Small makers of zinc buckles, badges and fittings keep asking us for a compact hot chamber die casting machine that one operator can run.
We build foundry machines, and weld, machine and assemble in-house. The volume carries no press tools or permanent moulds.

1. Volume: 100 machines a year.
2. Castings: zinc alloy, up to 180 g per shot into the die and 100 cm² of projected area, at a holding pressure of at least 20 MPa in the metal.
3. Dies: the customers' own, 120 to 300 mm thick and up to 160 mm wide by 200 mm high. They need T-slots 12 to ISO 299 at 104 mm, a 60 mm locating bore and two knockout rods 60 mm apart. Opening at least 115 mm, knockout stroke at least 45 mm.
4. Include a first die for two round medallions, 40 mm across and 6 mm deep.
5. Melt: a bath of at least 75 kg at up to 430 °C. Metal from a cracked pot must come out at one known place, clear of the oil.
6. The nozzle must not drip between shots. The die must back away from it by at least 200 mm for cleaning.
7. Dry cycle without spraying: 4 s at most.
8. Both die faces are sprayed automatically. Castings are counted and fall into a 250 mm high box at the front.
9. An open guard stops every movement, even if one switch has failed, and the die is then also blocked mechanically from closing.
10. Floor space: 3.2 m by 1.3 m with doors shut. Height: 2.1 m at most.
11. Mass: 2,000 kg at most, with oil but without zinc, for the customers' cranes.
12. Supplies: 380 V three-phase with neutral, 50 A per phase; air at 6 bar; water at 4 bar.

## Design

**From the casting to the clamping force**

The metal pressure comes first, because it sets the clamp. A 60 mm shot cylinder at 80 bar pushes with 2,827 mm² × 8 MPa = 22.6 kN. On a 36 mm plunger (1,018 mm²) that gives 22.2 MPa. A 40 mm plunger would move more metal but give only 18 MPa, below the limit.

Over 100 cm² the metal pushes the die apart with 222 kN, so I set the clamp at 250 kN.

The plunger's stroke is 70 mm. The first 14 mm close the inlet and the other 56 mm sweep 57 cm³. About 25 cm³ of that fills the passages, which leaves 32 cm³, or about 195 g at the melt's 6.1 kg/L, for the die.

**Locking 250 kN with a small pump**

A plain ram at 80 bar would need a bore of 200 mm. Over 130 mm of opening it would swallow 4.1 L, which takes 6.8 s from a 36 L/min pump. That alone breaks the cycle limit.

Two toggles lock the die instead. A 55 mm cylinder gives 19 kN and needs only 0.33 L per stroke. The toggles must multiply its force by 13, which they do only when nearly straight.

Each toggle carries 125 kN. In double shear its 36 mm pins see about 64 MPa. On the 39 mm of bush that actually bears, the pressure is 125,000 / (36 × 39) = 89 MPa, so these bushes are hardened 100Cr6. The drive pins load their bushes with 67 MPa at most, and these run in bronze, as the guides do.

Four tie bars of 42CrMo4 stand 210 by 270 mm apart. At 40 mm diameter they leave 170 by 230 mm clear for the dies. Their weakest section is the M30 thread in the head plate: 62.5 kN / 561 mm² = 111 MPa. Without preload that is ±56 MPa at every shot, where VDI 2230 gives such a thread about ±42, so the preload on the bars' shoulders has to be worked out before release.

**One nut for every die thickness**

Four geared nuts on the tie bars could set the die height, but they would have to stay in step. I let the clamp cylinder's barrel carry the locking force and thread its rear end M90 × 4. One ring nut in the end plate then moves the tail platen through 180 mm. The barrel's thinnest wall sees 250 kN / 3,166 mm² = 79 MPa.

**A nozzle that drains**

A level nozzle would hold metal at its tip. I tilt the whole clamp by 13° so that the nozzle rises toward the die. Its tip stands about 180 mm above the bath, and metal left in it runs back. Heaters on the nozzle, the gooseneck's spout and the riser keep that path liquid.

Two tandem cylinders pull the clamp down its hardened slideways onto the nozzle with 14 kN, and push it back by 220 mm. They are anchored to the furnace top, where thrust lugs also support the pot, so the contact force closes there and not through the base.

A single pilot check valve holds the clamp on its slope. If it fails during cleaning, the clamp slides onto the operator's hand. A latch must catch the clamp by itself when it is fully back; its strength has to be worked out.

**Filling in a tenth of a second**

At 700 mm/s the shot cylinder takes 119 L/min. A pump of that size would idle for most of the cycle, so a 10 L accumulator gives the burst and a 25 cm³ vane pump recharges it.

Plunger, sleeve and nozzle are nitrided H13, for hot zinc. The gooseneck is cast ductile iron with drilled passages. The shot frame stands on it and is located by two dowels, one of them in a slot.

**Hot metal beside oil**

The clamp stands above the oil tank, in line with the furnace, and the cabinet at the front left. A separate power pack would take more floor and longer hoses. The tank's 180 L is five minutes of pump flow.

Under the pot lie 120 mm of ceramic fibre. A spout at hearth level leads spilt zinc out at the front, about 300 mm beyond the nearest oil pipe. The oil lines that pass under the furnace are steel pipe; the shot cylinder's two main lines above it are hoses. A burst could spray oil onto the melt and start a fire, so the tank holds a fire-resistant ester, HFDU 46. Water glycol resists fire too, but at 1.08 kg/L against 0.88 for mineral oil it could raise the 70 bar that the shot uses to 70 × 1.08 / 0.88 = 86 bar, and there are only 80. The ester weighs 0.92 kg/L. The seals we fit are FKM; pump, hoses and the other bought hydraulics are ordered for the ester.

Five 2 kW heaters warm the bath. All heaters on one phase would draw 59 A, so I spread them over three.

**What happens when the die opens**

Two block cylinders drive the knockout rods through 50 mm. Castings fall onto a 45° slide through the tank's corner, then onto a 35° chute, and swing a light flap through a counter's beam.

A sprayer dips between the halves with six jets. Its arm slides in a clamp to suit the die. With a single coil, its valve would send the head back up when a guard opens. So it has a coil each way and vents both lines at rest, and the check valves on the cylinder then hold the head where it is. That can be between the halves, so the controller closes the die only when the cylinder's reed switch finds the head up. All the controller's outputs are taken, so an air delay in the valve set starts the mist once the head is down, and the second coil gets the mist's output.

The front door and rear guard have two switches each, one in each channel of a safety relay. When either opens, a solenoid lets a pawl fall into a ratchet bar on the moving platen. The teeth are 25 mm apart, so the die can creep by about that much before it is caught. Over the last 20 mm of closing there is no tooth behind the pawl.

**Making a hundred a year**

- End plate, tail platen, link housing and head plate are sand-cast in ductile iron, with 1.5° of draft or more and 3 mm for machining. Pockets save weight.
- The die platens are C45 plate, milled and bored.
- Base, furnace casing, guards and cabinet are cut and folded sheet, welded. The sloping seat for the slideways is milled after the base is welded and relieved.
- Bearing pins, guide rods and tie bars are turned and ground.
- Motor, pump, valves, accumulator, ejector and contact cylinders, heaters, lubricator and all electrics but the relay boards are bought.

**Order of assembly**

1. Weld, relieve, mill and leak-test the base, and paint it with two-pack epoxy, which withstands the ester.
2. Fit slideways, motor, pump, manifold and accumulator.
3. Line the furnace, then add pot, heaters, gooseneck and shot unit.
4. Build the clamp aside. Screw the four bars into the head plate a turn each in rotation, then add the end plate.
5. Lower the clamp onto its slideways and fit the keepers.
6. Add sprayer, guards, cabinet, hoses and wiring. Flush, charge, test the interlocks and preheat.

**Check against the brief**

1. Volume: met; nothing needs a press tool or permanent mould.
2. Castings: about 195 g against 180 g, 22.2 MPa against 20 MPa and 250 kN against 222 kN, met by calculation. Leakage past the plunger and friction are left out, so shot mass and pressure are to be measured. At full speed the shot uses an estimated 70 of its 80 bar with mineral oil, and up to 70 × 0.92 / 0.88 = 73 bar with the heavier ester, so filling is to be tested, and with the ester.
3. Dies: met, with 120 to 300 mm of die height, 170 by 230 mm between the bars, T-slots 12 at 104 mm, a 60 mm bore, rods 60 mm apart, 130 mm of opening and 50 mm of knockout stroke. The rods suit the first die and pass the platen's face by 26 mm; a die that needs more takes longer rods.
4. First die: met, in H13 with two cavities 40 mm across and 6 mm deep.
5. Melt: about 13 L, or 79 kg, with the inlet just covered, and some 8 kg more per 10 mm above it; met. Whether 10 kW holds it at 430 °C isn't shown; the heat loss has to be worked out. The spill path is to be tested.
6. Nozzle: 220 mm of retreat, met, but nothing yet catches the clamp there if its check valve fails. Dripping is to be tested.
7. Dry cycle: movements and recharging add up to about 3.2 s before valve delays; to be tested.
8. Spraying and counting: to be tested. The chute's lip is 281 mm up, so the box fits.
9. Guards: partly missed. An open guard cuts the valves of every movement, even with one switch failed. But the plunger's pilot valve has only two positions, so the plunger then runs back up, and the pawl doesn't block the last 20 mm of closing. Its holding strength is to be tested. The shot valve needs a middle position that stops its cylinder, and one more controller output. The ratchet bar needs finer teeth right up to the closed die, and bar, pawl and pin must be stronger: the toggles turn the cylinder's 19 kN into 22 kN at a gap of 20 mm, 53 kN at 5 mm and still more beyond. Pitch and strength have to be worked out for that.
10. Space: about 2.8 m long with the thickest die and the clamp fully back, 1.1 m wide and under 2.0 m high; met.
11. Mass: I aimed at 1,560 kg. With 180 L of ester the pieces add up to about 1,790 kg, 15% over my aim but inside the limit; met, to be confirmed by weighing.
12. Supplies: the fullest phase carries 23 A of heaters and 15 A of motor, 38 A in all, and the controls add under 2 A; met. Air at 6 bar lifts the spray head with 691 mm² × 0.6 MPa = 415 N; met. For water at 4 bar, the flow that dies and oil cooler need is still to be calculated.

Weak spots still open:

- At the sprayer's farthest setting its hoses bend to R18, where R24 is advised; they need a longer loop.
- The oil lines to the crosshead pins flex at R12 to R14, where R20 is advised; their elbows must be turned or moved.
- The ejector die's return hose flexes at R36, where R50 is advised; it must be rerouted.
- The large plates' cut edges are broken by hand.

**Hands at the die**

The model that follows doesn't yet have the latch, the new shot valve or the stronger ratchet with its finer teeth. All three hold up its release, and so does the tie bars' preload, which is still to be worked out.

design.py (build123d, millimetres) builds the pieces and their assembly, and ends with product, the parts list, where each made piece names the folder of its shop programs. Its other words: bodies: what moves as one, the first standing still; joins: how the copies of a body hold; joints: a tree, each at 0 in the pose drawn; stops: copies that meet at the end of a range; loops: pins that close a linkage; couples: gears, screws, belts and cables; followers: pushed along until they touch; springs: their two ends; order: each copy with the way it comes from, and how far; show: about six seconds of the product at work; along: threaded on before the wire is fixed; yearly: how many are made in a year; spec: the ratings, loads, sizes and flows of such a product; drives: what moves each axis; tools: tool points with their payload; harnesses: wires and cables with their ends, holds and runs, cut to length; fills: oil, gas, sand, potting or vacuum in a vessel, not drawn. Part 1 of 11:

FILE: design.py
"""Hot chamber die casting machine for zinc, 250 kN, with an inclined toggle clamp."""

from functools import cache
from itertools import accumulate
from math import asin, atan2, cos, degrees, hypot, radians, sin, sqrt, tan

from build123d import *


def pm(size):
    return (-size, size)


def about(middle, size):
    return (middle - size / 2, middle + size / 2)


def grid(first, second):
    return [(a, b) for a in first for b in second]


def circle(d, count, start=0):
    return [(d / 2 * cos(radians(start + 360 * k / count)), d / 2 * sin(radians(start + 360 * k / count))) for k in range(count)]


# ---------------------------------------------------------------- Sizes
# Where a piece's z axis points
DOWN, FRONT, BACK, LEFT, RIGHT = Rot(180, 0, 0), Rot(90, 0, 0), Rot(-90, 0, 0), Rot(0, -90, 0), Rot(0, 90, 0)

# Fits, threads and stock
PRESS, RUN = 0.04, 0.06
CLEAR = {4: 4.5, 5: 5.5, 6: 6.6, 8: 9, 10: 11, 12: 13.5, 16: 17.5}  # ISO 273
CAP_HEAD = {4: 7, 5: 8.5, 6: 10, 8: 13, 10: 16, 12: 18}  # ISO 4762
BUTTON_HEAD = {4: 7.6, 5: 9.5, 6: 10.5, 8: 14}  # ISO 7380
SOCKET = {4: 3, 5: 4, 6: 5, 8: 6, 10: 8, 12: 10}
SHOULDER = {6: (8, 13), 8: (10, 16), 12: (16, 24)}  # ISO 7379: shoulder, head
HEXAGON = {6: (10, 4, 5.2), 8: (13, 5.3, 6.8), 10: (16, 6.4, 8.4), 12: (18, 7.5, 10.8), 16: (24, 10, 14.8), 36: (55, 22.5, 31)}  # across flats, head, nut
G18, G14, G38, G12, G1 = 9.73, 13.16, 16.66, 20.96, 33.25  # ISO 228
PITCH = {4: 0.7, 5: 0.8, 6: 1, 8: 1.25, 10: 1.5, 12: 1.75, 16: 2, 20: 1.5, 24: 2, 30: 3.5, 36: 4, 90: 4, G18: 0.907, G14: 1.337, G38: 1.337, G12: 1.814, G1: 2.309}
POINT = 0.3  # height of a drill's point, in diameters
DRAFT, STOCK = 1.5, 3  # on castings: degrees, and what is left for machining
PILOT = 3.2  # for a 4.2 tapping screw
SHEET, THIN_WALL = 1.5, 2

# Base
PLATE, FLOOR_T, BULKHEAD_T = 6, 8, 4
BASE_X, BASE_Y, BASE_Z = (30, 2516), 260, 68
INNER_Y = BASE_Y - PLATE
DECK_Z, SHELF_Z = 900, 560
NOSE_X, NOSE_Z = 2176, 490
BAY = 458
BULKHEAD_X = (BASE_X[0], BASE_X[0] + BULKHEAD_T + BAY, 1275, 1275 + BULKHEAD_T + BAY)  # motor bay, oil tank, drop pit
PIT_X, STEP_X = BULKHEAD_X[2] + BULKHEAD_T, BULKHEAD_X[3] + BULKHEAD_T
SILL_W, SILL_H, SILL_T = 50, 80, 3
SILL_Z = BASE_Z + FLOOR_T + SILL_H
MOTOR_WINDOW = ((125, 465), (SILL_Z, 520))
CHUTE_WINDOW = ((1285, 1685), (SILL_Z, 600))
HAND_SLOT_X, HAND_SLOT_Z = (1857, 2135, 2413), 526
CLEANOUT, CLEANOUT_BOLTS = (615, 205), circle(190, 6)
FOOT_X, FOOT_Z = (80, 2170), 60
CASTORS, CASTOR_BOLTS, CASTOR_PLATE = grid((120, 2125), pm(212)), grid(pm(30), pm(30)), 8
BLIND_BOSS, BOSS_THREAD = (18, 30), 20
STRAINER_FLANGE, FLANGE_THREAD, GAUGE_PAD = (72, 112, 25), 14, (25, 160, 10)
CHUTE_X, CHUTE_W, CHUTE_L, CHUTE_T, CHUTE_LIP = 1480, 310, 540, 3, 24
CHUTE_SLOPE = 35
CHUTE = Pos(CHUTE_X, -310, 305) * Rot(CHUTE_SLOPE, 0, 0)
SLIDE_X, SLIDE_Y, SLIDE_L, SLIDE_T, SLIDE_SLOPE = 1150, 107, 270, 4, 45  # from under the open die, through the tank's corner to the chute
SLIDE = Pos(SLIDE_X, 0, DECK_Z) * Rot(0, SLIDE_SLOPE, 0)
FLAP_AT, FLAP_BAR, FLAP_TAP, FLAP_EYE, FLAP_T, FLAP_LUG_T = (CHUTE_X, -263, 582), 298, 18, 10.3, 0.5, 4
REAR_SHELF_AT, CABLE_HOLES = (1015, BASE_Y, SHELF_Z), grid([440], pm(200))
BREATHER_AT, BAFFLE_X, LEVEL_AT, LEVEL_BOLTS = (1000, 215, DECK_Z), 860, (570, BASE_Y, 510), grid([0], pm(63.5))
RETURN_AT, RETURN_T, RETURN_PORTS = (1130, BASE_Y, 96), 20, list(zip((G38, G38, G12, G12, G38, G14), range(-120, 121, 48)))

# Clamp: x runs down the tie bars from the fixed platen's die face, z is square to them
SLOPE, CLAMP_X, CLAMP_Z = 13, 1423, 1098
CLAMP = Pos(CLAMP_X, 0, CLAMP_Z) * Rot(0, SLOPE, 0)
TRAVERSE, OPENING, CLAMP_STROKE, DIE_RANGE, EJECT = 220, 130, 140, 180, 50
BAR_D, BAR_THICK, BAR_FRONT, BAR_REAR, FRONT_SEAT, REAR_SEAT = 40, 60, 30, 36, 32, 40
BAR_BUSH_WALL, WIPER_T = 5, 7
BAR_STEP = 8  # with the thickest die open, the moving platen stops 5 short of this cone
BAR_Y, BAR_Z = 105, 135
BARS = grid(pm(BAR_Y), pm(BAR_Z))
PLATEN_Y, PLATEN_Z, FOOT_Y = 155, 185, 170
END_U, END_T = -1155, 100
TAIL_U, TAIL_T, TAIL_Y, TAIL_BOSS, TAIL_POCKET, TAIL_FOOT_Z = -625, 90, 163, 30, 60, -158
MOVING_U, MOVING_T = -208, 88
FIXED_T = 105
HEAD_U, HEAD_T, HEAD_PARTING, HEAD_EDGE, HEAD_FOOT_Z, HEAD_DECK_Y = 200, 100, 84, 9, -108, 170
HEAD_WAIST, HEAD_LOBE, HEAD_LEAN, HEAD_EAR = 143, (228, 180, 36), 32, ((246, 30), (234, -104))
HEAD_CROWN, CROWN_FLAT, CROWN_FOOT, HEAD_BOSS_D, HEAD_BOSS_H = 28, 62, 172, 70, 18
HEAD_SEAT, HEAD_THREAD, HEAD_POCKET, BAR_FLATS = 20, 72, 72, (36, (END_U + 20, END_U + 40))  # the tie bars are screwed into the bosses by flats on their rear seats
NOZZLE_WINDOW, POST_PAD, POST_PAD_Z, DECK_HOLE = (pm(48), (-80, 42), 26), (22, (-14, 98)), 197, (30, -140)
LUG_Y, LUG_SIZE, LUG_EYE, LUG_EYE_D = (20, 54), (18, 44), (HEAD_T + 27, 140), 12
SLOT_Y, SLOT_MARK, PLATEN_R, NOZZLE_ROOM = 52, 8, 4, 80
WAY_U, WAY_Y, WAY_W, WAY_T, BED_T = (-1378, 310), 115, 50, 20, 15
WAY_SCREW_U = [-1350 + 230 * k for k in range(8)]
KEEPER_Y, KEEPER_PITCH, KEEPER_SEAT = 156, 44, 22
HOOD_U, HOOD_T, HOOD_Y = (-705, -275), 2, 165
HOOD_LINE = [(HOOD_Y, 120), (HOOD_Y, 203), (120, 245), (-120, 245), (-HOOD_Y, 203), (-HOOD_Y, 120)]
HOOD_SCREWS, HOOD_HOLE = [(-570, 134), (-570, 170)], (-587, 155)
JUNCTION_AT, JUNCTION_W, SWITCH_BAR_Z, SWITCH_BAR_W = (-592, -72), 76, 22, 26
SWITCH_BAR_SCREW_U, SENSOR_U = (-610, -577), (-515, -369)
PROTECT_U = (-449, -393)  # between these sensors, from a gap of 36 to one of 1.5, the die closes slowly at low pressure
CONTACT_SENSOR = CLAMP * Pos(END_U + END_T / 2 + 23, 135.5, -PLATEN_Z - 46) * DOWN  # 13 inside a keeper's edge on the cold nozzle, 8 on the hot one, 7 outside after the break
CONTACT_SET = 8  # its slot, each way
BAR_U = (END_U - 62, HEAD_U + HEAD_THREAD - 6)

# Toggles, drawn locked
TOGGLE_Z, TAIL_PIN_U = 145, -480
REAR_LINK, FRONT_LINK, DRIVE_LINK, DRIVE_EYE, CROSS_PIN_Z = 100, 145, 65, (68, -36), 46
KNEE_U, FRONT_PIN_U = TAIL_PIN_U + REAR_LINK, TAIL_PIN_U + REAR_LINK + FRONT_LINK
EYE_U, EYE_Z = TAIL_PIN_U + DRIVE_EYE[0], TOGGLE_Z + DRIVE_EYE[1]
CROSS_U = EYE_U - sqrt(DRIVE_LINK**2 - (EYE_Z - CROSS_PIN_Z) ** 2)
PIN_D, SMALL_PIN_D, PIN_HEAD, BUSH_WALL, EYE_R, FRONT_EYE_R, SMALL_EYE_R = 36, 16, 4, 3, 29, 26, 17
KEY_D, KEY_L, KEY_R = 4, 12, {PIN_D: 22.5, SMALL_PIN_D: 12.5}  # a spring pin through each pin's head keeps it from turning
LINK_Y, FORK_Y, TOGGLE_Y = 22, 22.2, 45
GUIDE_Y, GUIDE_D, GUIDE_L, GUIDE_THREAD, CROSS_T, CROSS_SLOT_Z = 60, 20, 195, 16, 40, 26
TAIL_FLOOR, TAIL_PIN_X, GUIDE_SEAT = TAIL_T - TAIL_POCKET, TAIL_PIN_U - TAIL_U, 28
TAIL_RELIEF = (62, 26)  # half its height, and its depth: it leaves 25 for a finger round the ejector cylinders when the die is open
EYE_SEAT_X, EYE_PITCH, EYE_SCREW_X = TAIL_T - 3, 26, 57
EYE_BOLTS = grid([0], [z for toggle in pm(TOGGLE_Z) for z in about(toggle, EYE_PITCH)])
FLAG_T, FLAG_Y, FLAG_SCREWS = 2, -155, grid([-32], pm(10))

# Clamp cylinder, whose barrel is the die height screw
CLAMP_BORE, ROD_D, ROD_THREAD, ROD_SPIGOT, PISTON_T, BARREL_D, BARREL_L = 55, 32, 24, (26, 14), 38, 90, 495
BARREL_U, GLAND_L, GLAND_RIM, BARREL_PORT, BARREL_FLANGE, SPIGOT = TAIL_U - TAIL_BOSS, 44, (70, 8), 39, 22, 10
TUBE_L, SCREW_BORE = GLAND_L + PISTON_T + CLAMP_STROKE + SPIGOT, 12
CUSHION_D, CUSHION_L, CUSHION_TAPER, CUSHION_PLAY = 16, 25, 8, 0.3  # a spear on the rod all but shuts the outlet at the end of the opening
PORT_RING, PORT_RAMP = (2, 18), 6  # the recess at the side port has ramps, up which the piston's seal rides
ROD_SEAL_D, ROD_SEAL_H, ROD_WIPER_H, CLAMP_SEAL_Z, GLAND_SEAL_Z = 40, 6, 4, 4, 18
GUIDE_RING, GUIDE_RING_Z, SEAL_DEPTH, SEAL_W = (1.5, 6), (4, 28), 3.4, 5
PISTON_SEAL = (5.5, 4.2)  # depth and width of its groove, ISO 7425-1
ROD_SCREW_Z = GUIDE_RING_Z[0] + GUIDE_RING[1] / 2 + 0.1
BARREL_BOLTS = circle(116, 4, 45)
PISTON_U = BARREL_U - GLAND_L - PISTON_T
CLAMP_ROD_L = CROSS_U - CROSS_T / 2 - PISTON_U
HEIGHT_NUT_D, HEIGHT_NUT_FLANGE, HEIGHT_NUT_THREAD, HEIGHT_RING_BOLTS, TOMMY_HOLES = 120, 30, 110, circle(105, 4), 8
HEIGHT_JOURNAL, HEIGHT_LOCK_X, HEIGHT_LOCK_SEAT, LOCK_PAD_D, LOCK_PAD_L = HEIGHT_NUT_D - 0.1, 72, 138, 10, 55

# Safety ratchet behind the clamp, drawn with its pawl lifted
RATCHET_U, RATCHET_Z, RATCHET_T, RATCHET_BOLTS = (TAIL_U, -126), (22, 58), 10, grid((-186, -144), [40])
TOOTH_U, TOOTH_PITCH, TOOTH_H, TEETH = -578, 25, 8, 5
PAWL_AT, PAWL_T, PAWL_NOSE, PAWL_DROP, PAWL_PIN_L, PAWL_PLAY = (-553, 78), 12, (-50, -18), 12, 25, 1
PAWL_PINS, PAWL_PIN_SEAT = [PAWL_AT, (PAWL_AT[0] + PAWL_NOSE[0], RATCHET_Z[0] - 8.2)], TAIL_Y + PAWL_T + PAWL_PLAY - PAWL_PIN_L
SOLENOID_AT, SOLENOID, SOLENOID_BOLTS, SOLENOID_AXIS, SOLENOID_STROKE = (-597, 105), (50, 24, 20), [(-19, -8), (19, 8)], [(8, 0)], 6

# Ejector and die
HOUSING_WEB, HOUSING_BACK, HOUSING_BOSS, HOUSING_PAD_Z, HOUSING_SEAT = (-90, -75), -107, (-125, -62), 76, -70
HOUSING_CORNER, HOUSING_BOSS_D, HOUSING_RECESS, FORK_Z, FORK_R = 47, 86, (72, 4), (80, 183), 11
HOUSING_BORE = BAR_THICK + 6  # with a thick die the housing runs back over the thick ends of the bars
HOUSING_SIDE, HOUSING_ROOM, HOUSING_SENSOR_Y = (112, 62), (141, 38), -149  # side walls shut the ejector plate in
CHEEK_L, CHEEK_PAD, CHEEK_PITCH, CHEEK_SEAT = 73, (48, 38, 8), 38, -84
CHEEK_Y, CHEEK_T = (TOGGLE_Y + FORK_Y) / 2, TOGGLE_Y - FORK_Y
CHEEK_BOLTS = grid(pm(CHEEK_Y), [z for toggle in pm(TOGGLE_Z) for z in about(toggle, CHEEK_PITCH)])
HOUSING_BOLTS, TOOLING_HOLES = grid(pm(115), pm(60)), grid(pm(140), pm(86)) + grid(pm(87), pm(83))
EJECTOR_Y, EJECTOR_BOLTS, EJECTOR_U, EJECTOR_T, KNOCKOUT_Y, KNOCKOUT_D = 115, grid(pm(26), pm(26)), -280, 20, 30, 16
EJECTOR_PORTS, EJECTOR_SIDE, EJECTOR_SEAT = grid([0], (-88, -33)), 35, 57  # ports: cap end, rod end
EJECTOR_CROSS_PORT = -66
EJECTOR_PIPE_Y, EJECTOR_PIPE_U, EJECTOR_PIPE_LEAN, EJECTOR_SENSOR = 68, -245, 48, (EJECTOR_U + EJECTOR_T / 2 - MOVING_U, -22)
COVER_T, DIE_T, DIE_Y, DIE_Z, DIE_EAR, DIE_FLANGE = 44, 76, 78, 70, 98, 15
DIE_BOLTS, DIE_GUIDES = grid(pm(SLOT_Y), pm(84)), [(-56, 48), (56, -48)]
CAVITY_Y, CAVITY_D, CAVITY_DEPTH, DIE_DRAFT, LOCATING_D = 38, 40, 6, 5, 60
RUNNER, RUNNER_Y, GATE, VENT = (12, 3), 16, (8, 1), (10, 0.1)  # width and depth
SPRUE_BUSH_D, SPREADER_D, SPREADER_L, SPREADER_RELIEF, DIE_GUIDE_D = 32, 20, 16, (7, 22), 16
DIE_PIN_D, SPRUE_PIN_D, RETURN_PIN_Y, DIE_PIN_HEAD = 8, 6, 67, (6, 5)  # DIN 1530-A: the head is so much wider than the pin, and so high
DIE_PLATE, DIE_BOX_Z, DIE_EJECT, RETAINER_T, PIN_PLATE_T = 30, 30, 25, 8, 10
RETAINER_X = -DIE_PLATE - DIE_EJECT - 2
PIN_PLATE_X = RETAINER_X - RETAINER_T
PLATE_GUIDES, PLATE_GUIDE_L, RETAINER_BOLTS, RETAINER_SEAT = [(-20, -15), (20, 15)], 40, grid(pm(53), pm(18)), 3.5
SPRING_D, SPRING_WIRE, SPRING_COILS, SPRING_FREE, SPRING_SEAT_X = 14, 1.25, 11, 59, -10
SPRUE_D, SPRUE_NECK, NOSE_R, SEAT_R = 6, -18, 10, 11
WATER_X, WATER_Z, WATER_D, WATER_TURN = 18, 28, 8.8, -51

# Nozzle and contact cylinders
TIP_U, NOZZLE_U, NOZZLE_D, SPOUT_U, SPOUT_D, NOZZLE_HEATER_L = 20, 56, 36, 280, 56, 170
NOZZLE_SEAT, NOZZLE_TAPER, SEAT_L, SEAT_GAP, NOZZLE_FLATS = 28, 0.1, 40, 3, (30, 24)  # a 1 in 10 seat, which the contact force tightens
NOZZLE_L, SEAT_END = SPOUT_U + SEAT_L - NOZZLE_U, NOZZLE_SEAT - NOZZLE_TAPER * SEAT_L
NOZZLE_BODY = SPOUT_U - SEAT_GAP - NOZZLE_U
TIP_L, SPOUT_HEATER_U = NOZZLE_U - TIP_U, SPOUT_U + 38
CONTACT_Y, CONTACT_Z, CONTACT_PIN_U, CONTACT_PORT_U, CONTACT_HEAD = 212, -75, 748, (360, 606, 666), 62
CONTACT_RESERVE = 10  # stroke that is left when the die is on the nozzle
EAR_T, SPOT_FACE = 50, 2
PIPE_Y, PIPE_Z, PIPE_D, PIPE_WALL, PIPE_BEND = 274, 570, 12, 1.5, 24
BANJO_OUT, BANJO_SEAT = PIPE_Y - CONTACT_Y - CONTACT_HEAD / 2, 20

# Furnace, from its lower left edge
FURNACE_X, FURNACE_Z, FURNACE_BOLT_Y = 1760, 580, 225
FURNACE = Pos(FURNACE_X, 0, FURNACE_Z)
CASING_L, CASING_Y, CASING_H, CASING_T, TOP_T, LINING = 760, 250, 325, 4, 10, 40
CASING_IN, TOP_Z = CASING_Y - CASING_T, FURNACE_Z + CASING_H + TOP_T
TROUGH_L, TROUGH_Y, TROUGH_Z, ANCHOR_X, ANCHOR_SCREW_Y = 440, 178, 245, (356, 394), 22
BURNER_Z, BURNER_BOLTS, BURNER_L = 120, grid(pm(44), pm(44)), 32
ANCHOR_EYE = (FURNACE * Pos(ANCHOR_X[0], 0, TROUGH_Z)).inverse() * CLAMP * Pos(CONTACT_PIN_U, 0, CONTACT_Z)
DRAIN, DRAIN_W, DRAIN_H = (614, 150), 50, 44
FLOOR_LAYERS, END_LINING, LINING_X, NOTCH_R = 3, 30, (CASING_T, 732), 11
HEARTH_Z = CASING_T + FLOOR_LAYERS * LINING
LINING_Y, LINING_H = TROUGH_Y - CASING_T - LINING / 2, CASING_H - HEARTH_Z - 4
FLUE_X, FLUE_Y, FLUE, FLUE_T = 730, 330, 60, 3
HOSE_BLOCK_AT, HOSE_PORT_X, HOSE_BLOCK_H, HOSE_BLOCK_EDGE, DRAIN_PORT = (2095, 343, TOP_Z), 54, 70, 2, (0, -20)

# Pot and shot unit, from where the plunger's axis meets the pot's rim
SHOT_X, RIM_Z = 1980, 970
POT = Pos(SHOT_X, 0, RIM_Z)
SPOUT = POT.inverse() * CLAMP
RIM_X, RIM_Y, RIM_NARROW, RIM_T, RIM_STOCK, POT_DEPTH = (-225, 510), 180, 156, 35, 4, 205
STRAPS = [(-190, -150), (-190, 150), (485, -200), (485, 200)]
JACK_Y, SIDE_JACK_X, JACK_Z, THRUST_LUG, THRUST_GAP, STRAP_HEEL = 105, -85, -18, 30, 4, -20
POT_MOUTH, POT_PAD_T, POT_PAD_W = ((30, 702), pm(138), 30), 10, 13  # the opening in the furnace's top, and the heat break round it
JACK_IN = (RIM_STOCK - JACK_Z - 6) * tan(radians(DRAFT))  # the rim's draft at the side screws' tips
PROBE, PROBE_HEAD_Z, PROBE_BOLTS, POT_EYES = (120, 70), 235, grid([100], (203, 219)), grid([160], pm(150))
PROBE_THREAD, PROBE_THREAD_L = 20, 12
HEATER_X, HEATER_PITCH, HEATER_Z, HEATER_D, HEATER_REST_Y = 225, 22, 15, 10, 268
HEATER_LEGS = [HEATER_X + HEATER_PITCH * k for k in range(10)]
COVER_SCREW_X, COVER_Z, SHANK_ROOM = (280, 390), 38, 4
REST_Z, CLAMP_BAR_Z = (TOP_Z - RIM_Z - HEATER_Z, 0), (1, COVER_Z - HEATER_Z)
PLUNGER_D, SHOT_STROKE, PLUNGER_Z, RING_Z, RING_H = 36, 70, -90, (12, 28), 4
SLEEVE_D, SLEEVE_Z, INLET_Z, PASSAGE_Z, RISER_X, PLUG_X = 56, (-165, -35), -98, -175, -85, 52
SLEEVE_SEAT, SLEEVE_GROOVE, SLEEVE_SCREW_Z = SLEEVE_D + PRESS, (50, 10.5), -52  # shrunk in, and kept down by a screw in its groove
NECK_X, NECK_D, NECK_WEB, NECK_FLOOR, NECK_CORE, INLET_D, NECK_SEAT_Y = 96, 96, 59, 7 - POT_DEPTH, 44, 22, 116
NECK_WAIST, NECK_NOSE, NECK_TOP, NECK_CROWN, PLUG_BOSS = (56, 94), -128, 63, 500, 34
NECK_PAD_X = (NECK_NOSE - 8, NECK_X + 14)
RISER_HEATER, RISER_HEATER_Y, RISER_HEATER_D, RISER_HEATER_L = (-48, 22), RIM_NARROW - 6, 16, 210  # across the bridge: it keeps the top of the riser above the freezing range
PLUG_D, PLUG_L, PLUG_HEAD, TIP_THREAD, TIP_SOCKET, TIP_HEXAGON, NOZZLE_BORE = 20, 18, (27, 12), 24, (20, 25), (32, 22), 6
PASSAGE_D, SPOUT_BORE, TIP_BORE = 12, 8, 5  # of the 57 cm3 that the plunger sweeps past the inlet, 25 fill the passages and 32 (210 g) reach the die
RISER_U = (SHOT_X + RISER_X - CLAMP_X) / cos(radians(SLOPE))
PAD_H, FRAME_FOOT, FRAME_H, FRAME_X, FRAME_SEAT_Y = 50, 18, 320, 90, 123
FRAME_BOLTS = grid((-72, -24, 24, 72), pm(136))
FRAME_DOWELS, DOWEL_D, DOWEL_L, DOWEL_SLOT, GLAND_NOSE = grid([0], pm(136)), 16, 60, 5, 6  # these centre the shot cylinder on the sleeve
COUPLING_Z, COUPLING_BOLT = (152, 297), (21, 20)  # with the spacer between them out, the plunger lifts clear of the gooseneck
SHOT_SENSOR, SHOT_SENSOR_SEAT, SHOT_SENSOR_L = (82, 320), 26, (-50, 20)
SHOT_BORE, SHOT_HEAD, SHOT_STUDS = 60, (70, 64), grid(pm(45), pm(45))
LOWER_HEAD_H, SHOT_BARREL_L, UPPER_HEAD_H, SHOT_GLAND, TRANSFER_D = 52, 128, 62, (50, 26), 20
LOWER_HEAD_Z = PAD_H + FRAME_H
SHOT_BARREL_Z = LOWER_HEAD_Z + LOWER_HEAD_H
UPPER_HEAD_Z = SHOT_BARREL_Z + SHOT_BARREL_L
SHOT_VALVE_X, SHOT_VALVE_Z, SHOT_VALVE_H, SHOT_VALVE_Y, PILOT_PAD_Z = 12, UPPER_HEAD_Z + UPPER_HEAD_H, 66, 46, 76
VALVE_BODY, VALVE_COVERS, VALVE_ENDS, SPOOL_Z = (-76, 64), (-112, 94), (-122, 104), 28
PILOT_BODY, PILOT_H, COIL_END, COIL_W, COIL_Z, COIL_PLUG_X, COIL_GLAND = (-27, 32), 102, 80, 42, 80, 59, (18, 132)
TRANSFER, SHOT_PORTS, LEAK_PORT = (54, 1.6), [(-18, 34), (18, 34)], (14, -40)
TRANSFER_BORE, NG10_PORT = 13, 11
SPIGOT_EDGE, BARREL_SEAL_Z, CROSSING_Z, SHOT_WIPER_Z, SHOT_SEAL_Z, CARTRIDGE_SEAL_Z = 0.8, 5, 19, 3, 16.5, (5, 20)
NG10_BOLTS = grid(pm(27), pm(23))  # ISO 4401-05
NG10_PORTS = {"P": (0, 16.7), "A": (-10.3, 1.6), "B": (10.3, 1.6), "T": (-23.8, -9.5), "T1": (23.8, -9.5)}
NG6_BOLTS = [(-20.25, 15.5), (20.25, 16.25), (20.25, -16.25), (-20.25, -15.5)]  # ISO 4401-03
NG6_PORTS = {"T": (1.25, 10.4), "A": (-7.55, 0), "B": (9.95, 0), "P": (1.25, -10.4)}
NG6_PIN, NG6_GRIP = (12.75, -16.25), 35

# Power pack
MOTOR_X, MOTOR_AXIS, MOTOR_FOOT, MOTOR_FACE_Y, MOTOR_PLATE_T = 292, 132, 15, 190, 10  # IEC 132M
MOTOR_AT = (MOTOR_X, MOTOR_FACE_Y, SILL_Z + MOTOR_PLATE_T + MOTOR_AXIS)
MOTOR_BOLTS = grid(pm(108), (-89, -267))
PUMP_SPIGOT, PUMP_BOLTS = 82.55, grid(pm(53.2), [0])  # SAE A
MANIFOLD_AT, MANIFOLD_SIZE, VALVE_Z = (752, 315, 1000), (90, 85, 358), (50, 115, 180, 245)
MANIFOLD_BOLTS, GALLERIES, SERVICE_Y, RELIEF_Z = grid(pm(37), (82, 275)), {"P": (22, 70), "T": (-22, 70)}, {"A": 16, "B": 54}, (305, 147.5)
REDUCER_BOLTS, REDUCER_PORTS = [(-29, 54), (29, 54), (8, 15), (0, 77)], [(22, 56), (36, 22)]
STRAINER_AT, STRAINER_BOLTS = (570, BASE_Y, MOTOR_AT[2]), circle(92, 4, 45)
ACCUMULATOR_AT, ACCUMULATOR_D, SAFETY_BLOCK_H, BAND_Z = (1090, 350, SHELF_Z), 168, 80, 1080
COOLER_AT, COOLER_BOLTS = (850, BASE_Y, 300), grid(pm(130), pm(55))
LUBRICATOR_AT, LUBRICATOR_BOLTS = (675, -BASE_Y, 515), [(-78, 22), (74, 22)]
DIAL_PLATE_AT, DIAL_PLATE_BOLTS = (607, -BASE_Y, 844), [(-42, 44), (-42, -80), (42, -80)]
VALVES, SANDWICH, THROTTLE_L = ("break", "traverse", "ejector", "clamp"), 45, 58
NG6_RING, NG10_RING, GALLERY_RING, PORT_RECESS = (9.25, 1.78), (12.5, 2), (16.5, 2), 1.5  # bore and cord of the O-rings under the valves
WATER_AT, WATER_BLOCK, WATER_PORT_X, WATER_BOLTS = (1400, BASE_Y, 770), (170, 60, 40), (-48, -20, 20, 48), grid(pm(74), pm(21))
WATER_GALLERY_Z, COCK_L, PUSH_IN_L, FILTER_L, CHECK_L = 23, 46, 22, 70, 55
DIE_ELBOW_L, WATER_ELBOW_L = 108, 32
SUCTION_X, SUCTION_BORE, SUCTION_D, BARB = (MOTOR_X + 42, STRAINER_AT[0] - 30), 32, 42, (16, 62)
PRESSURE_PORT, PRESSURE_SWITCH_L, RELIEF_PLUG = (27, 66), 58, (-16, 35, 42)
HOSE_CLAMP_AT, HOSE_CLAMP_H, HOSE_PITCH, HOSE_CLAMP_BOLTS = grid((805, 1215, 1440), [589]), 32, 19, grid([0], pm(34))
CLIP_AT, CLIP_LEAN, CLIP_WALL, CLIP_REACH = {28: [(1745, 348)], 17: [(1820, 290), (1540, 190)]}, -20, 2.5, 23  # by the hose's size
HOSE_ARM, FRAME_CLIP = Pos(1640, BASE_Y + 80, 626) * Rot(0, 0, 180), (100, 210)

# Central lubrication
OIL_THREAD, OIL_PITCH, OIL_WAY, ELBOW_H, ELBOW_L, OIL_OUTLET = 8, 1, 7, 9, 16, (-86, -30, 46)
PLATEN_INLET_Z, NIPPLE_Z, FOOT_GROOVE, OIL_HOLE = 172, -172, (30, 6, 1.5), {PIN_D: 4, SMALL_PIN_D: 3}
OIL_HOLE_TURN = {PIN_D: 0, SMALL_PIN_D: 70}  # from the spring pin, so that the hole lies square to its link while the die locks
METER_PITCH, METER_SIZE, METER_OUT, METER_U, METER_WAYS = 15, 18, 28, TAIL_U + 16, (9, 5)
METER_BOLT_Y = [(ways + 1) * METER_PITCH / 2 for ways in METER_WAYS]

# Tower, from the front left corner of its floor
TOWER_X, TOWER_Y, TOWER_Z = 850, 320, 1640
TOWER = Pos(TOWER_X, TOWER_Y, TOWER_Z)
COLUMN, TOWER_HEAD_X, TOWER_DEPTH, TOWER_H, TOWER_T, LID_X = 150, (80, 375), 180, 220, 3, 262
COLUMN_T, AGENT_TANK_T, BAND_SCREW = 6, 4, (COLUMN / 2 - 24, BAND_Z - SHELF_Z)
LID_SCREWS, LID_BAR = grid((95, 250), (25, 155)), 12
NOTICE_AT, NOTICE, NOTICE_SCREWS = (sum(TOWER_HEAD_X) / 2, 77), 282, grid(pm(126), pm(126))
NOTICE_HOLE = (NOTICE_AT[0] + NOTICE_SCREWS[0][0] - COLUMN / 2, TOWER_Z - SHELF_Z + NOTICE_AT[1] + NOTICE_SCREWS[0][1])  # in the column, for one screw's tip
AGENT_TANK_AT, AGENT_TANK = (425, 115, -134), (100, 200, 180)
AGENT_PORT, AGENT_FILLER = (-4, -45), (27, 42)
VALVE_BOX_AT, AGENT_GAUGE_X, AIR_INLET, AIR_BRANCH, AIR_COUPLING = (320, 128, 0), 28, (50, 30), (24, 30), (12, 102)
AGENT_GAUGE_HOLES = [(AGENT_GAUGE_X, AGENT_TANK[2] / 2 + z) for _, z in LEVEL_BOLTS]

# Sprayer, in the clamp's frame
POST, POST_D, POST_TOP, POST_BOLTS, POST_SCREW_Z, ARM_Y, ARM_Z = (262, 55), 25, 535, grid(pm(27), [0]), 28, 87, 408
SPRAY_SET, SPRAY_PARK, SPRAY_STROKE, CROSS_CLAMP = 235, 42, 250, 44
SPRAY_REACH = 315
SPRAYER_Z, SPRAYER_PLATE, SPRAY_HEAD_H, LANCE_D, LANCE_L = 350, 15, 28, 16, 330
SPRAY_CYLINDER, SPRAY_GUIDE, SPRAYER_TUBE = (89, 40), (138, 50), (50, 70)
STEM_D, STEM_L, STEM_THREAD, STEM_BORE, SPRAY_BAR, SPRAY_JET_Z = 12, 30, 26, 5, (pm(8), (-105, 12), (-24, 0)), -16
SPRAY_JETS = [(y - SPRAY_GUIDE[1], SPRAY_JET_Z) for y in (-CAVITY_Y, 0, CAVITY_Y)]  # with the head down they face the cavities and the sprue
FEED_D, FEED_BEND, FEED_WAY, LANCE_SEAL_Z = 6, 15, [(0, 0, 25), (0, 0, 335), (0, 52, 335)], LANCE_L - 5
AIR_BOLTS, AIR_SHOULDER, AIR_BORE, AIR_SIDE, AIR_L = grid(pm(16.25), pm(16.25)), 26, 32, 22.5, 94 + SPRAY_STROKE  # ISO 15552
AIR_PORT_Z, AIR_OUT, LOCK_PORTS, LOCK_TOP, REED_Z = (14, AIR_L - 14), 14, (-26, -11, 4), 30, (AIR_L - 65, AIR_L - 38)
REED_SCREW = (14, AIR_PORT_Z[1])
SOCKET_U = (SPRAY_GUIDE[0] + SPRAYER_TUBE[0] / 2, POST[0] - CROSS_CLAMP / 2 - SPRAY_PARK)
ARM_U = (SOCKET_U[0] + 5, POST[0] + CROSS_CLAMP / 2 + SPRAY_REACH)
SPRAYER_TUBE_L, CHAIN_LEAN, CHAIN_SEAT = 365, 10, 6
CHAIN = CLAMP * Pos(*SPRAY_GUIDE, SPRAYER_Z + SPRAYER_TUBE_L) * Rot(-CHAIN_LEAN, 0, 0) * Pos(0, 0, CHAIN_SEAT)
CHAIN_W, CHAIN_H, CHAIN_PITCH, CHAIN_BAR, CHAIN_LAP = 34, 44, 38, (24, 3), 6
CHAIN_WALL, CHAIN_PLAY, CHAIN_PIN, CHAIN_BORE, CHAIN_HOSE_Z, CHAIN_BEND = 4, 0.2, 16, 18, 24, (-12, 28)  # degrees that a link turns on the next
CHAIN_TURNS = [53, *[5.5] * 7, 10, *[16] * 5, 12, *[0] * 10]  # each link's angle to the one before, from the sprayer to the tower
CHAIN_LINKS = list(accumulate(CHAIN_TURNS[1:], lambda link, turn: link * Pos(CHAIN_PITCH, 0) * Rot(0, 0, turn), initial=CHAIN * Rot(0, 0, CHAIN_TURNS[0])))
CHAIN_ROOT, CHAIN_EYES = CHAIN_LINKS[-1] * Pos(CHAIN_PITCH, 0), grid((0, CHAIN_PITCH), [0])
CHAIN_UP = Plane(CHAIN).z_dir
CHAIN_BRACKET = Pos(CHAIN_ROOT.position) * Rot(-degrees(atan2(CHAIN_UP.Y, CHAIN_UP.Z)), 0, 0)

# Sliding door and rear guard
DOOR_X, DOOR_Y, DOOR_Z, DOOR_W, DOOR_H, DOOR_T, DOOR_TRAVEL = 1145, -330, 612, 520, 710, 2, 435
DOOR = Pos(DOOR_X, DOOR_Y, DOOR_Z)
DOOR_WINDOW, DOOR_PLATE, HANDLE, HANDLE_PITCH = ((170, 343), (312, 564)), ((106, 406), (598, 678)), (472, 395), 180
RAIL_X, RAIL_T, RAIL_Z = (666, DOOR_X + DOOR_W + 4), 4, (712, 940)
DOOR_ROD_Y, DOOR_ROD_Z, DOOR_ROD_D = -299, (750, 905), 20
CARRIER_X, BLOCK_BOLTS = (1200, 1560), grid(pm(20), pm(20))
RAIL_SCREWS = grid((755, 1200), (803, 875)) + grid([1570], (735, 803))
BUFFER, DOOR_SWITCH = (-303, 795), (1628, 874)
SWITCH_BOLTS, SWITCH_H = grid([20], pm(10)), 26
KEY_SWITCH_AT, KEY_SLOT, KEY_REACH, KEY_TONGUE, KEY_BOLTS = [(1440, 843), (1574, 883)], (-19, 14), 36, 24, grid(pm(8), [0])  # at the door and at the rear guard
DOOR_MAGNET, MAGNET_GAP = (20, 6), 0.5
DOOR_CATCH = Pos(DOOR_X + DOOR_W - MAGNET_GAP - DOOR_MAGNET[1], DOOR_ROD_Y, 810) * RIGHT
COUNTER_AT, COUNTER_BOLTS = (1198, -BASE_Y, 435), grid([0], pm(52))
POST_AT, GUARD_POST, GUARD_POST_BOLT_Z, GUARD_POST_ACCESS = (1207, BASE_Y + 15, 760), 30, (25, 105), 15
GUARD_AT, GUARD_SIZE, GUARD_WINDOW = (1226, BASE_Y + 30, 905), (515, 555), ((130, 430), (135, 415))
GUARD_SWITCH_Z, GUARD_RIB_Z = 610, 482
GUARD_KEY = (KEY_SWITCH_AT[1][0] + KEY_SLOT[0] - GUARD_AT[0], KEY_SWITCH_AT[1][1] + KEY_REACH - GUARD_AT[2])
CATCH_AT, CATCH_BOLTS = (1500, 810), grid(pm(15), [0])
SWITCH_PIN, SWITCH_PIN_D, SWITCH_TRAVEL, GUARD_MAGNET = (9, 20), 7, 3, (12, POST_AT[2] + GUARD_SWITCH_Z - GUARD_AT[2])
GUARD_SWITCH_SCREW_Z = about(GUARD_SWITCH_Z, 78)
HINGE_LEAF, HINGE_OUT = 2, 5
PANE_T, PANE_LAP, PANE_ROOM, PANE_BAR = 6, 12, 0.5, (pm(95), (-6, 19))
PANE_BAR_HOLES = grid((-80, 60), [0])

# Cabinet and console, each from its lower front left corner
CABINET_AT = (-20, -495, 605)
CABINET = Pos(*CABINET_AT)
CAB_W, CAB_D, CAB_H, CAB_LIP, CAB_RETURN = 562, 233, 1000, 22, 18
CAB_DOOR = ((CAB_LIP + 2 * HINGE_LEAF, 537), (43, CAB_H - CAB_LIP - 3))
CAB_JAMB, CAB_FLANGE, DOOR_LIP, DOOR_SEAL, DOOR_SWING = 21.5, 12, 9, (10, 5), 120
CAB_OPENING = ((CAB_LIP, CAB_W - CAB_LIP), (CAB_DOOR[1][0] - 3, CAB_DOOR[1][1] + 3))
STAY_X, STAY_Z, STAY_T, STAY_LUG = (130, 250), 68, 4, 22  # on the door and on the cabinet
STAY_PINS = [Vector(x, y + STAY_LUG, STAY_Z) for x, y in zip(STAY_X, (SHEET, CAB_JAMB + SHEET))]
FAN_AT, FAN_SIZE, FAN_T, FAN_BOLTS, GRILLE_D = (110, 905), 120, 38, grid(pm(52.5), pm(52.5)), 10
GRILLE = [hole for hole in grid(range(-42, 43, 14), range(-42, 43, 14)) if hypot(*hole) < 52]
RECESS, RECESS_DEPTH = ((62, 474), (507, 915)), 32
CAB_WINDOW, WELL_SCREWS = ((88, 412), (540, 873)), grid((90, 446), (520, 902))
PANE_SCREWS = grid((150, 350), (CAB_WINDOW[1][0] - 12, CAB_WINDOW[1][1] + 12))
CAB_BOLTS, GLANDS = grid((45, 517), (55, 175)), grid((85, 130, 170, 208, 244, 278, 312, 346, 390, 460, 495), [120])
DOOR_LOCK, FLAP_LOCK, BEACON, ISOLATOR = (489, 440), (432, 702), (500, 183), (110, 760)
SCREEN, CONTROLLERS, METERS, PANEL_KNOBS = (167, 733), grid((311, 367), [705]), grid((106, 190, 274, 358), [596]), grid((311, 367), [781])
SCREEN_BODY, CONTROLLER_BODY, METER_BODY, DEVICE_HOLE = (178, 138), (45, 92), (62, 62), 22.5
SCREEN_DEPTH, CONTROLLER_DEPTH, METER_DEPTH, CONTACT_DEPTH = 34, 62, 40, 44
LOUVRE, LOUVRES = (80, 16, 6), grid([120], [85 + 42 * k for k in range(7)])
MOUNT_Y, MOUNT_T, MOUNT_BOLTS = 215, 2.5, grid((55, 507), (100, 940))
DIN_Z, DUCT_Z, DIN_L, DIN_SCREW = (805, 615, 425, 235), (905, 705, 525, 325), 390, 188
DUCT, DUCT_SLOT, DUCT_SLOTS, UPRIGHT_X, UPRIGHT_Z = (30, 60), (18, 22), 17, about(CAB_W / 2, DIN_L + 30), (DUCT_Z[-1] - 15, DUCT_Z[0] + 15)
UPRIGHT_SCREW, DUCT_TIE, DUCT_LEDGE, DUCT_LANE = (UPRIGHT_Z[1] - UPRIGHT_Z[0]) / 2 - 60, 60, 40, 8
BOARD, BOARD_T, BOARD_BOLTS, BOARD_X, BOARD_POST, RELAY_PLUG_Y = (100, 86), 1.6, grid(pm(44), pm(37)), (303, 413), 12, 33
RAIL_DEVICES = {  # width, height and depth; rail; places along it
    "Power breaker": ((54, 82, 76), 0, (126, 181)),
    "Control breaker": ((18, 82, 76), 0, (218, 237, 256, 275, 294, 400)),
    "Signal breaker": ((18, 82, 76), 0, (381,)),
    "Power supply": ((63, 125, 114), 0, (338,)),
    "Safety relay": ((23, 100, 112), 0, (424, 451)),
    "Controller": ((150, 90, 85), 1, (176,)),
    "Contactor": ((48, 125, 100), 2, (126, 186)),
    "Bath relay": ((105, 110, 120), 2, (275,)),
    "Heater relay": ((30, 100, 110), 2, (358, 402, 446)),
    "Terminal strip": ((DIN_L, 70, 64), 3, (CAB_W / 2,)),
}
CONSOLE_AT, CONSOLE_W, CONSOLE_D, CONSOLE_H = (910, -470, 576), 340, 125, (84, 134)
CONSOLE = Pos(*CONSOLE_AT)
DESK = Pos(0, 0, CONSOLE_H[0]) * Rot(degrees(atan2(CONSOLE_H[1] - CONSOLE_H[0], CONSOLE_D)), 0, 0)
BUTTON_X, BUTTON_ROWS = [41 + 43 * k for k in range(7)], (40, 93)
CONSOLE_BOLTS, CONSOLE_LID_SCREWS = grid((110, 290), (30, 95)), grid((40, 300), [12])

# Cable ways
CABLE_D = {"Mains": 19, "Motor": 13, "Bath": 13, "Shot end": 13, "Thermocouples": 9, "Tower": 9, "Valves": 13, "Sensors": 6, "Console": 19, "Lubricator": 6, "Base earth": 6}
GLAND_THREAD, CONSOLE_GLAND, CONDUIT, LOOM_D = {19: 32, 13: 20, 9: 16, 6: 12}, (258, 84), "conduit 16", 17
BACK_WAY_Z, BACK_SLOT_X, CONSOLE_WAY_Z, FRONT_WAY_Z, PIT_WAY, GROMMET_HOLE, EARTH_SEAT = 665, 400, 475, 658, (1690, 678), 14, 6
CABLE_BAR_AT, COIL_BAR_AT = (sum(MOTOR_WINDOW[0]) / 2, 10 - BASE_Y, 490), (817, TOWER_Y - 3, 965)
BRIDGE, BRIDGE_T, TIE_SLOT, TIE_PITCH = (30, 84, 14), 2, (10, 4), 13
BOX_SIZE, BOX_BOLTS, BOX_SEAT, BOX_ENTRY_Z, BOX_REACH = (150, 80, 50), [(-62, -28), (62, 28)], 19, 22, 58
BOX_ENTRIES = ((-50, 0, 56, 28), [18 * k - 63 for k in range(8)])
BOXES = {name: Pos(*at) * BACK for name, at in (("valves", (765, BASE_Y, 800)), ("furnace", (1640, BASE_Y, 790)), ("tower", (TOWER_X + COLUMN / 2, TOWER_Y + COLUMN, 1450)))}
HEATER_END_Y, HEATER_BLOCK_SIZE, HEATER_BLOCK_Z, HEATER_BLOCK_BOLTS = 335, (220, 36, 24), -44, grid(pm(22), [8])
HEATER_BLOCK = POT * Pos(sum(HEATER_LEGS) / len(HEATER_LEGS), HEATER_REST_Y + 10, HEATER_Z + HEATER_BLOCK_Z) * BACK
HEATER_BAR_X, HEATER_BOX_Y, HEATER_BOX_Z, HEATER_BOX_SCREW_Z = (HEATER_LEGS[0] - 18, HEATER_LEGS[-1] + 18), 385, (-51.5, 31.5), (-35, -8)
HEATER_ENTRIES = {name: (d, HEATER_BLOCK * Pos(x, 4, HEATER_BLOCK_SIZE[2])) for name, d, x in (("Bath end", CABLE_D["Bath"], -66), ("Furnace earth", CABLE_D["Base earth"], 66))}


def box_holes(name):
    return [tuple((BOXES[name] * Pos(*bolt)).position)[::2] for bolt in BOX_BOLTS]


def on_clamp(u, y=0, z=0):
    return (CLAMP * Pos(u, y, z)).position


# ---------------------------------------------------------------- Features
# Places across an axis are (y, z) for "x", (x, z) for "y" and (x, y) for "z".
ADD, CUT, KEEP = Mode.ADD, Mode.SUBTRACT, Mode.INTERSECT
ALONG = {"x": (1, 0, 0), "y": (0, 1, 0), "z": (0, 0, 1)}
MIDDLE = [(0, 0)]


def across(axis, at):
    return {"x": Plane.YZ.offset(at), "y": Plane.XZ.offset(-at), "z": Plane.XY.offset(at)}[axis]


def shifted(places, by):
    return [(a + by[0], b + by[-1]) for a, b in places]


def outline(corners):
    """A closed outline; a third number at a corner is its radius."""
    with BuildSketch() as sketch:
        turning = sum(a[0] * b[1] - b[0] * a[1] for a, b in zip(corners, [*corners[1:], corners[0]]))
        Polygon(*[c[:2] for c in (corners if turning > 0 else corners[::-1])], align=None)
        for c in corners:
            if len(c) > 2:
                fillet(sketch.vertices().sort_by_distance((*c[:2], 0))[0], c[2])
    return sketch.sketch


def both_sides(half):
    """An outline from its right half."""
    return outline([*half, *[(-c[0], *c[1:]) for c in half[::-1]]])


def oblong(a, b, r=0):
    return outline([(*c, r) if r else c for c in ((a[0], b[0]), (a[1], b[0]), (a[1], b[1]), (a[0], b[1]))])


def obround(start, end, width):
    with BuildSketch() as sketch:
        run = Vector(end) - Vector(start)
        with Locations(Vector(start) + run / 2):
            SlotCenterToCenter(run.length, width, rotation=degrees(atan2(run.Y, run.X)))
    return sketch.sketch


def prism(axis, sketch, span, mode=ADD, frame=Location()):
    extrude(frame * (across(axis, min(span)) * sketch), max(span) - min(span), dir=(frame * Pos(ALONG[axis])).position - frame.position, mode=mode)


def block(x, y, z, mode=ADD, frame=Location()):
    prism("z", oblong(x, y), z, mode, frame)


def boss(axis, d, span, places=MIDDLE, mode=ADD, frame=Location()):
    with BuildSketch() as sketch:
        with Locations(*places):
            Circle(d / 2)
    prism(axis, sketch.sketch, span, mode, frame)


def drill(axis, d, span, places=MIDDLE, frame=Location()):
    boss(axis, d, span, places, CUT, frame)


def blind(axis, d, span, places=MIDDLE, frame=Location()):
    """A hole drilled from the start of the span to its end, with the drill's point beyond."""
    drill(axis, d, span, places, frame)
    way = Vector(ALONG[axis]) * (span[1] - span[0])
    with Locations(*[frame * Plane(across(axis, span[1]).from_local_coords(place), z_dir=way).location for place in places]):
        Cone(d / 2, 0, POINT * d, align=(Align.CENTER, Align.CENTER, Align.MIN), mode=CUT)


def tap_drill(d, pitch):
    return round(d - pitch + 0.01, 1) if d - pitch <= 13 else round(2 * (d - pitch)) / 2


def tapped(axis, d, span, places=MIDDLE, frame=Location()):
    """A blind thread over the span, in a core hole that is three pitches deeper."""
    deeper = round(3 * PITCH[d]) * (1 if span[1] > span[0] else -1)
    blind(axis, tap_drill(d, PITCH[d]), (span[0], span[1] + deeper), places, frame)
    drill(axis, d, span, places, frame)


def disc(d, at=(0, 0)):
    with BuildSketch() as sketch:
        with Locations(at):
            Circle(d / 2)
    return sketch.sketch

def drafted(axis, sketch, span, edge=0, mode=ADD, angle=DRAFT):
    """A cast body or pocket: the sketch lies at the start of the span and narrows toward its end, where the edge is rounded."""
    way = Vector(ALONG[axis]) * (span[1] - span[0])
    face = (across(axis, span[0]) * sketch).face()
    with BuildPart(mode=Mode.PRIVATE) as body:
        extrude(face, way.length, dir=way)
        walls = body.faces().filter_by(lambda wall: abs(wall.normal_at().dot(way)) < 0.01)
        draft(walls, Plane(face.center(), z_dir=way), angle)
        if edge:
            fillet(body.faces().sort_by(Axis((0, 0, 0), way))[-1].edges(), edge)
    add(body.part, mode=mode)


def roots(part, axis, at):
    """The edges where bosses and pockets meet the flat face at this place."""
    return [edge for face in part.faces().filter_by(across(axis, at)) if abs(face.center().dot(Vector(ALONG[axis])) - at) < 0.01 for wire in face.inner_wires() for edge in wire.edges()]


def hexagon(axis, flats, span, places=MIDDLE, mode=ADD, frame=Location()):
    with BuildSketch() as sketch:
        with Locations(*places):
            RegularPolygon(flats / 2, 6, major_radius=False)
    prism(axis, sketch.sketch, span, mode, frame)


def turned(profile, mode=ADD, frame=Location()):
    """A profile of (radius, z) revolved about the frame's z axis."""
    revolve(frame * (Plane.XZ * outline(profile)), Axis(frame), mode=mode)


def folded(axis, line, t, span, frame=Location()):
    """Sheet bent along a line, with the metal to its left and an inner radius of one thickness (one and a half from 4 mm)."""
    r, points = t if t < 4 else 1.5 * t, [Vector(p) for p in line]
    lefts = [(b - a).normalized().rotate(Axis.Z, 90) for a, b in zip(points, points[1:])]
    near, far = [], []
    for p, before, after in zip(points, [lefts[0], *lefts], [*lefts, lefts[-1]]):
        q, turn = p + (before + after) * t / (1 + before.dot(after)), before.cross(after).Z
        radii = [(), ()] if abs(turn) < 1e-6 else [(r + t,), (r,)] if turn > 0 else [(r,), (r + t,)]
        near.append((p.X, p.Y, *radii[0]))
        far.append((q.X, q.Y, *radii[1]))
    prism(axis, outline(near + far[::-1]), span, frame=frame)


def pan(x, z, face, rim, t, lip=0):
    """An upright panel at y = face with its four edges folded to y = rim, the upright ones on inward by the lip, and relieved corners."""
    way = 1 if rim > face else -1
    sides = [(x[0], rim), (x[0], face), (x[1], face), (x[1], rim)]
    folded("z", ([(x[0] + lip, rim), *sides, (x[1] - lip, rim)] if lip else sides)[::way], t, (z[0] + 2 * t, z[1] - 2 * t))
    folded("x", [(rim, z[1]), (face, z[1]), (face, z[0]), (rim, z[0])][::way], t, (x[0] + 2 * t, x[1] - 2 * t))


def hollow(axis, w, h, wall, span):
    """Rectangular tube."""
    prism(axis, oblong(pm(w / 2), pm(h / 2), 2 * wall), span)
    prism(axis, oblong(pm(w / 2 - wall), pm(h / 2 - wall), wall), span, CUT)


def swept(path, d, bore=0):
    with BuildSketch(Plane(path @ 0, z_dir=path % 0)) as sketch:
        Circle(d / 2)
        if bore:
            Circle(bore / 2, mode=CUT)
    sweep(sketch.sketch, path)


def groove(outer, root, span, corner=0):
    """Round the z axis."""
    revolve(Plane.XZ * oblong((root / 2, outer / 2 + 2), span, corner), Axis.Z, mode=CUT)


def dial(radius, sweep, ticks, frame):
    """An engraved scale and its pointer, at rest, on the frame's xy plane."""
    with BuildSketch() as scale:
        with PolarLocations(0.9 * radius, ticks, 90 - sweep / 2, sweep, endpoint=True):
            Rectangle(0.2 * radius, 0.8)
    prism("z", scale.sketch, (-0.4, 0), CUT, frame)
    prism("z", both_sides([(1.5, -0.2 * radius), (0.4, 0.75 * radius)]), (0, 1), frame=frame * Rot(0, 0, sweep / 2))


# ---------------------------------------------------------------- Standard parts
@cache
def make_cap_screw(d, length):
    with BuildPart() as part:
        turned([(0, -length), (d / 2, -length), (d / 2, 0), (CAP_HEAD[d] / 2, 0), (CAP_HEAD[d] / 2, 0.9 * d), (CAP_HEAD[d] / 2 - 0.09 * d, d), (0, d)])
        hexagon("z", SOCKET[d], (0.45 * d, d), mode=CUT)
    return part.part


@cache
def make_button_screw(d, length):
    r = BUTTON_HEAD[d] / 2
    with BuildPart() as part:
        turned([(0, -length), (d / 2, -length), (d / 2, 0), (r, 0), (r, 0.15 * d), (0.75 * r, 0.36 * d), (0.4 * r, 0.55 * d), (0, 0.55 * d)])
        hexagon("z", 0.6 * d, (0.2 * d, d), mode=CUT)
    return part.part


@cache
def make_hex_bolt(d, length):
    with BuildPart() as part:
        hexagon("z", HEXAGON[d][0], (0, HEXAGON[d][1]))
        boss("z", d, (-length, 0))
    return part.part


@cache
def make_shoulder_screw(thread, length):  # ISO 7379
    shoulder, head, top = (SHOULDER[thread][0] - RUN) / 2, SHOULDER[thread][1] / 2, length + thread - 1
    with BuildPart() as part:
        turned([(0, -thread - 4), (thread / 2, -thread - 4), (thread / 2, 0), (shoulder, 0), (shoulder, length), (head, length), (head, top), (0, top)])
        hexagon("z", SOCKET[thread] - 1, (length + 2, top), mode=CUT)
    return part.part


@cache
def make_tapping_screw():
    with BuildPart() as part:
        turned([(0, -13), (0.4, -13), (2.1, -9.6), (2.1, 0), (4, 0), (4, 2), (2.6, 3.5), (0, 3.5)])
    return part.part


@cache
def make_nut(d):
    with BuildPart() as part:
        hexagon("z", HEXAGON[d][0], (0, HEXAGON[d][2]))
        drill("z", d, (0, HEXAGON[d][2]))
    return part.part


@cache
def make_stud(d, length):
    with BuildPart() as part:
        boss("z", d, (-length, 0))
    return part.part


@cache
def make_set_screw(d, length):
    with BuildPart() as part:
        turned([(0, -length), (0.4 * d, -length), (d / 2, 0.1 * d - length), (d / 2, 0), (0, 0)])
        hexagon("z", d / 2, (-0.6 * d, 0), mode=CUT)
    return part.part


@cache
def make_dowel(d, length):
    with BuildPart() as part:
        boss("z", d, (0, length))
    return part.part


@cache
def make_o_ring(bore, cord):
    with BuildPart() as part:
        Torus((bore + cord) / 2, cord / 2)
    return part.part


@cache
def make_lip_seal(rod, outside, height):
    """A U-ring as fitted, open toward +z."""
    inner, outer = rod / 2, outside / 2
    with BuildPart() as part:
        turned([(inner + 0.1, 0), (outer - 0.1, 0), (outer + 0.3, height), (outer - 1, height), ((inner + outer) / 2, height / 2), (inner + 1, height), (inner - 0.4, height)])
    return part.part


def make_piston_seal(bore):
    """A double-acting seal as fitted: a PTFE slide ring, which the rubber ring under it presses on the bore."""
    r, root, half = bore / 2, bore / 2 - PISTON_SEAL[0] - 0.6, PISTON_SEAL[1] / 2 - 0.1
    with BuildPart() as part:
        turned([(r - 2, -half), (r - 0.4, -half), (r + 0.1, 0.5 - half), (r + 0.1, half - 0.5), (r - 0.4, half), (r - 2, half)])
        revolve(Plane.XZ * oblong((root, r - 1.7), pm(half - 0.3), 1.6), Axis.Z)
    return part.part


@cache
def make_bar_wiper(bar):
    inner, outer = (bar - RUN) / 2, bar / 2 + BAR_BUSH_WALL + PRESS
    with BuildPart() as part:
        turned([(outer - 2, -WIPER_T), (outer, -WIPER_T), (outer, 0), (inner + 2, 0), (inner + 0.6, 2), (inner, 2), (inner + 1, -2), (outer - 2, -2)])
    return part.part
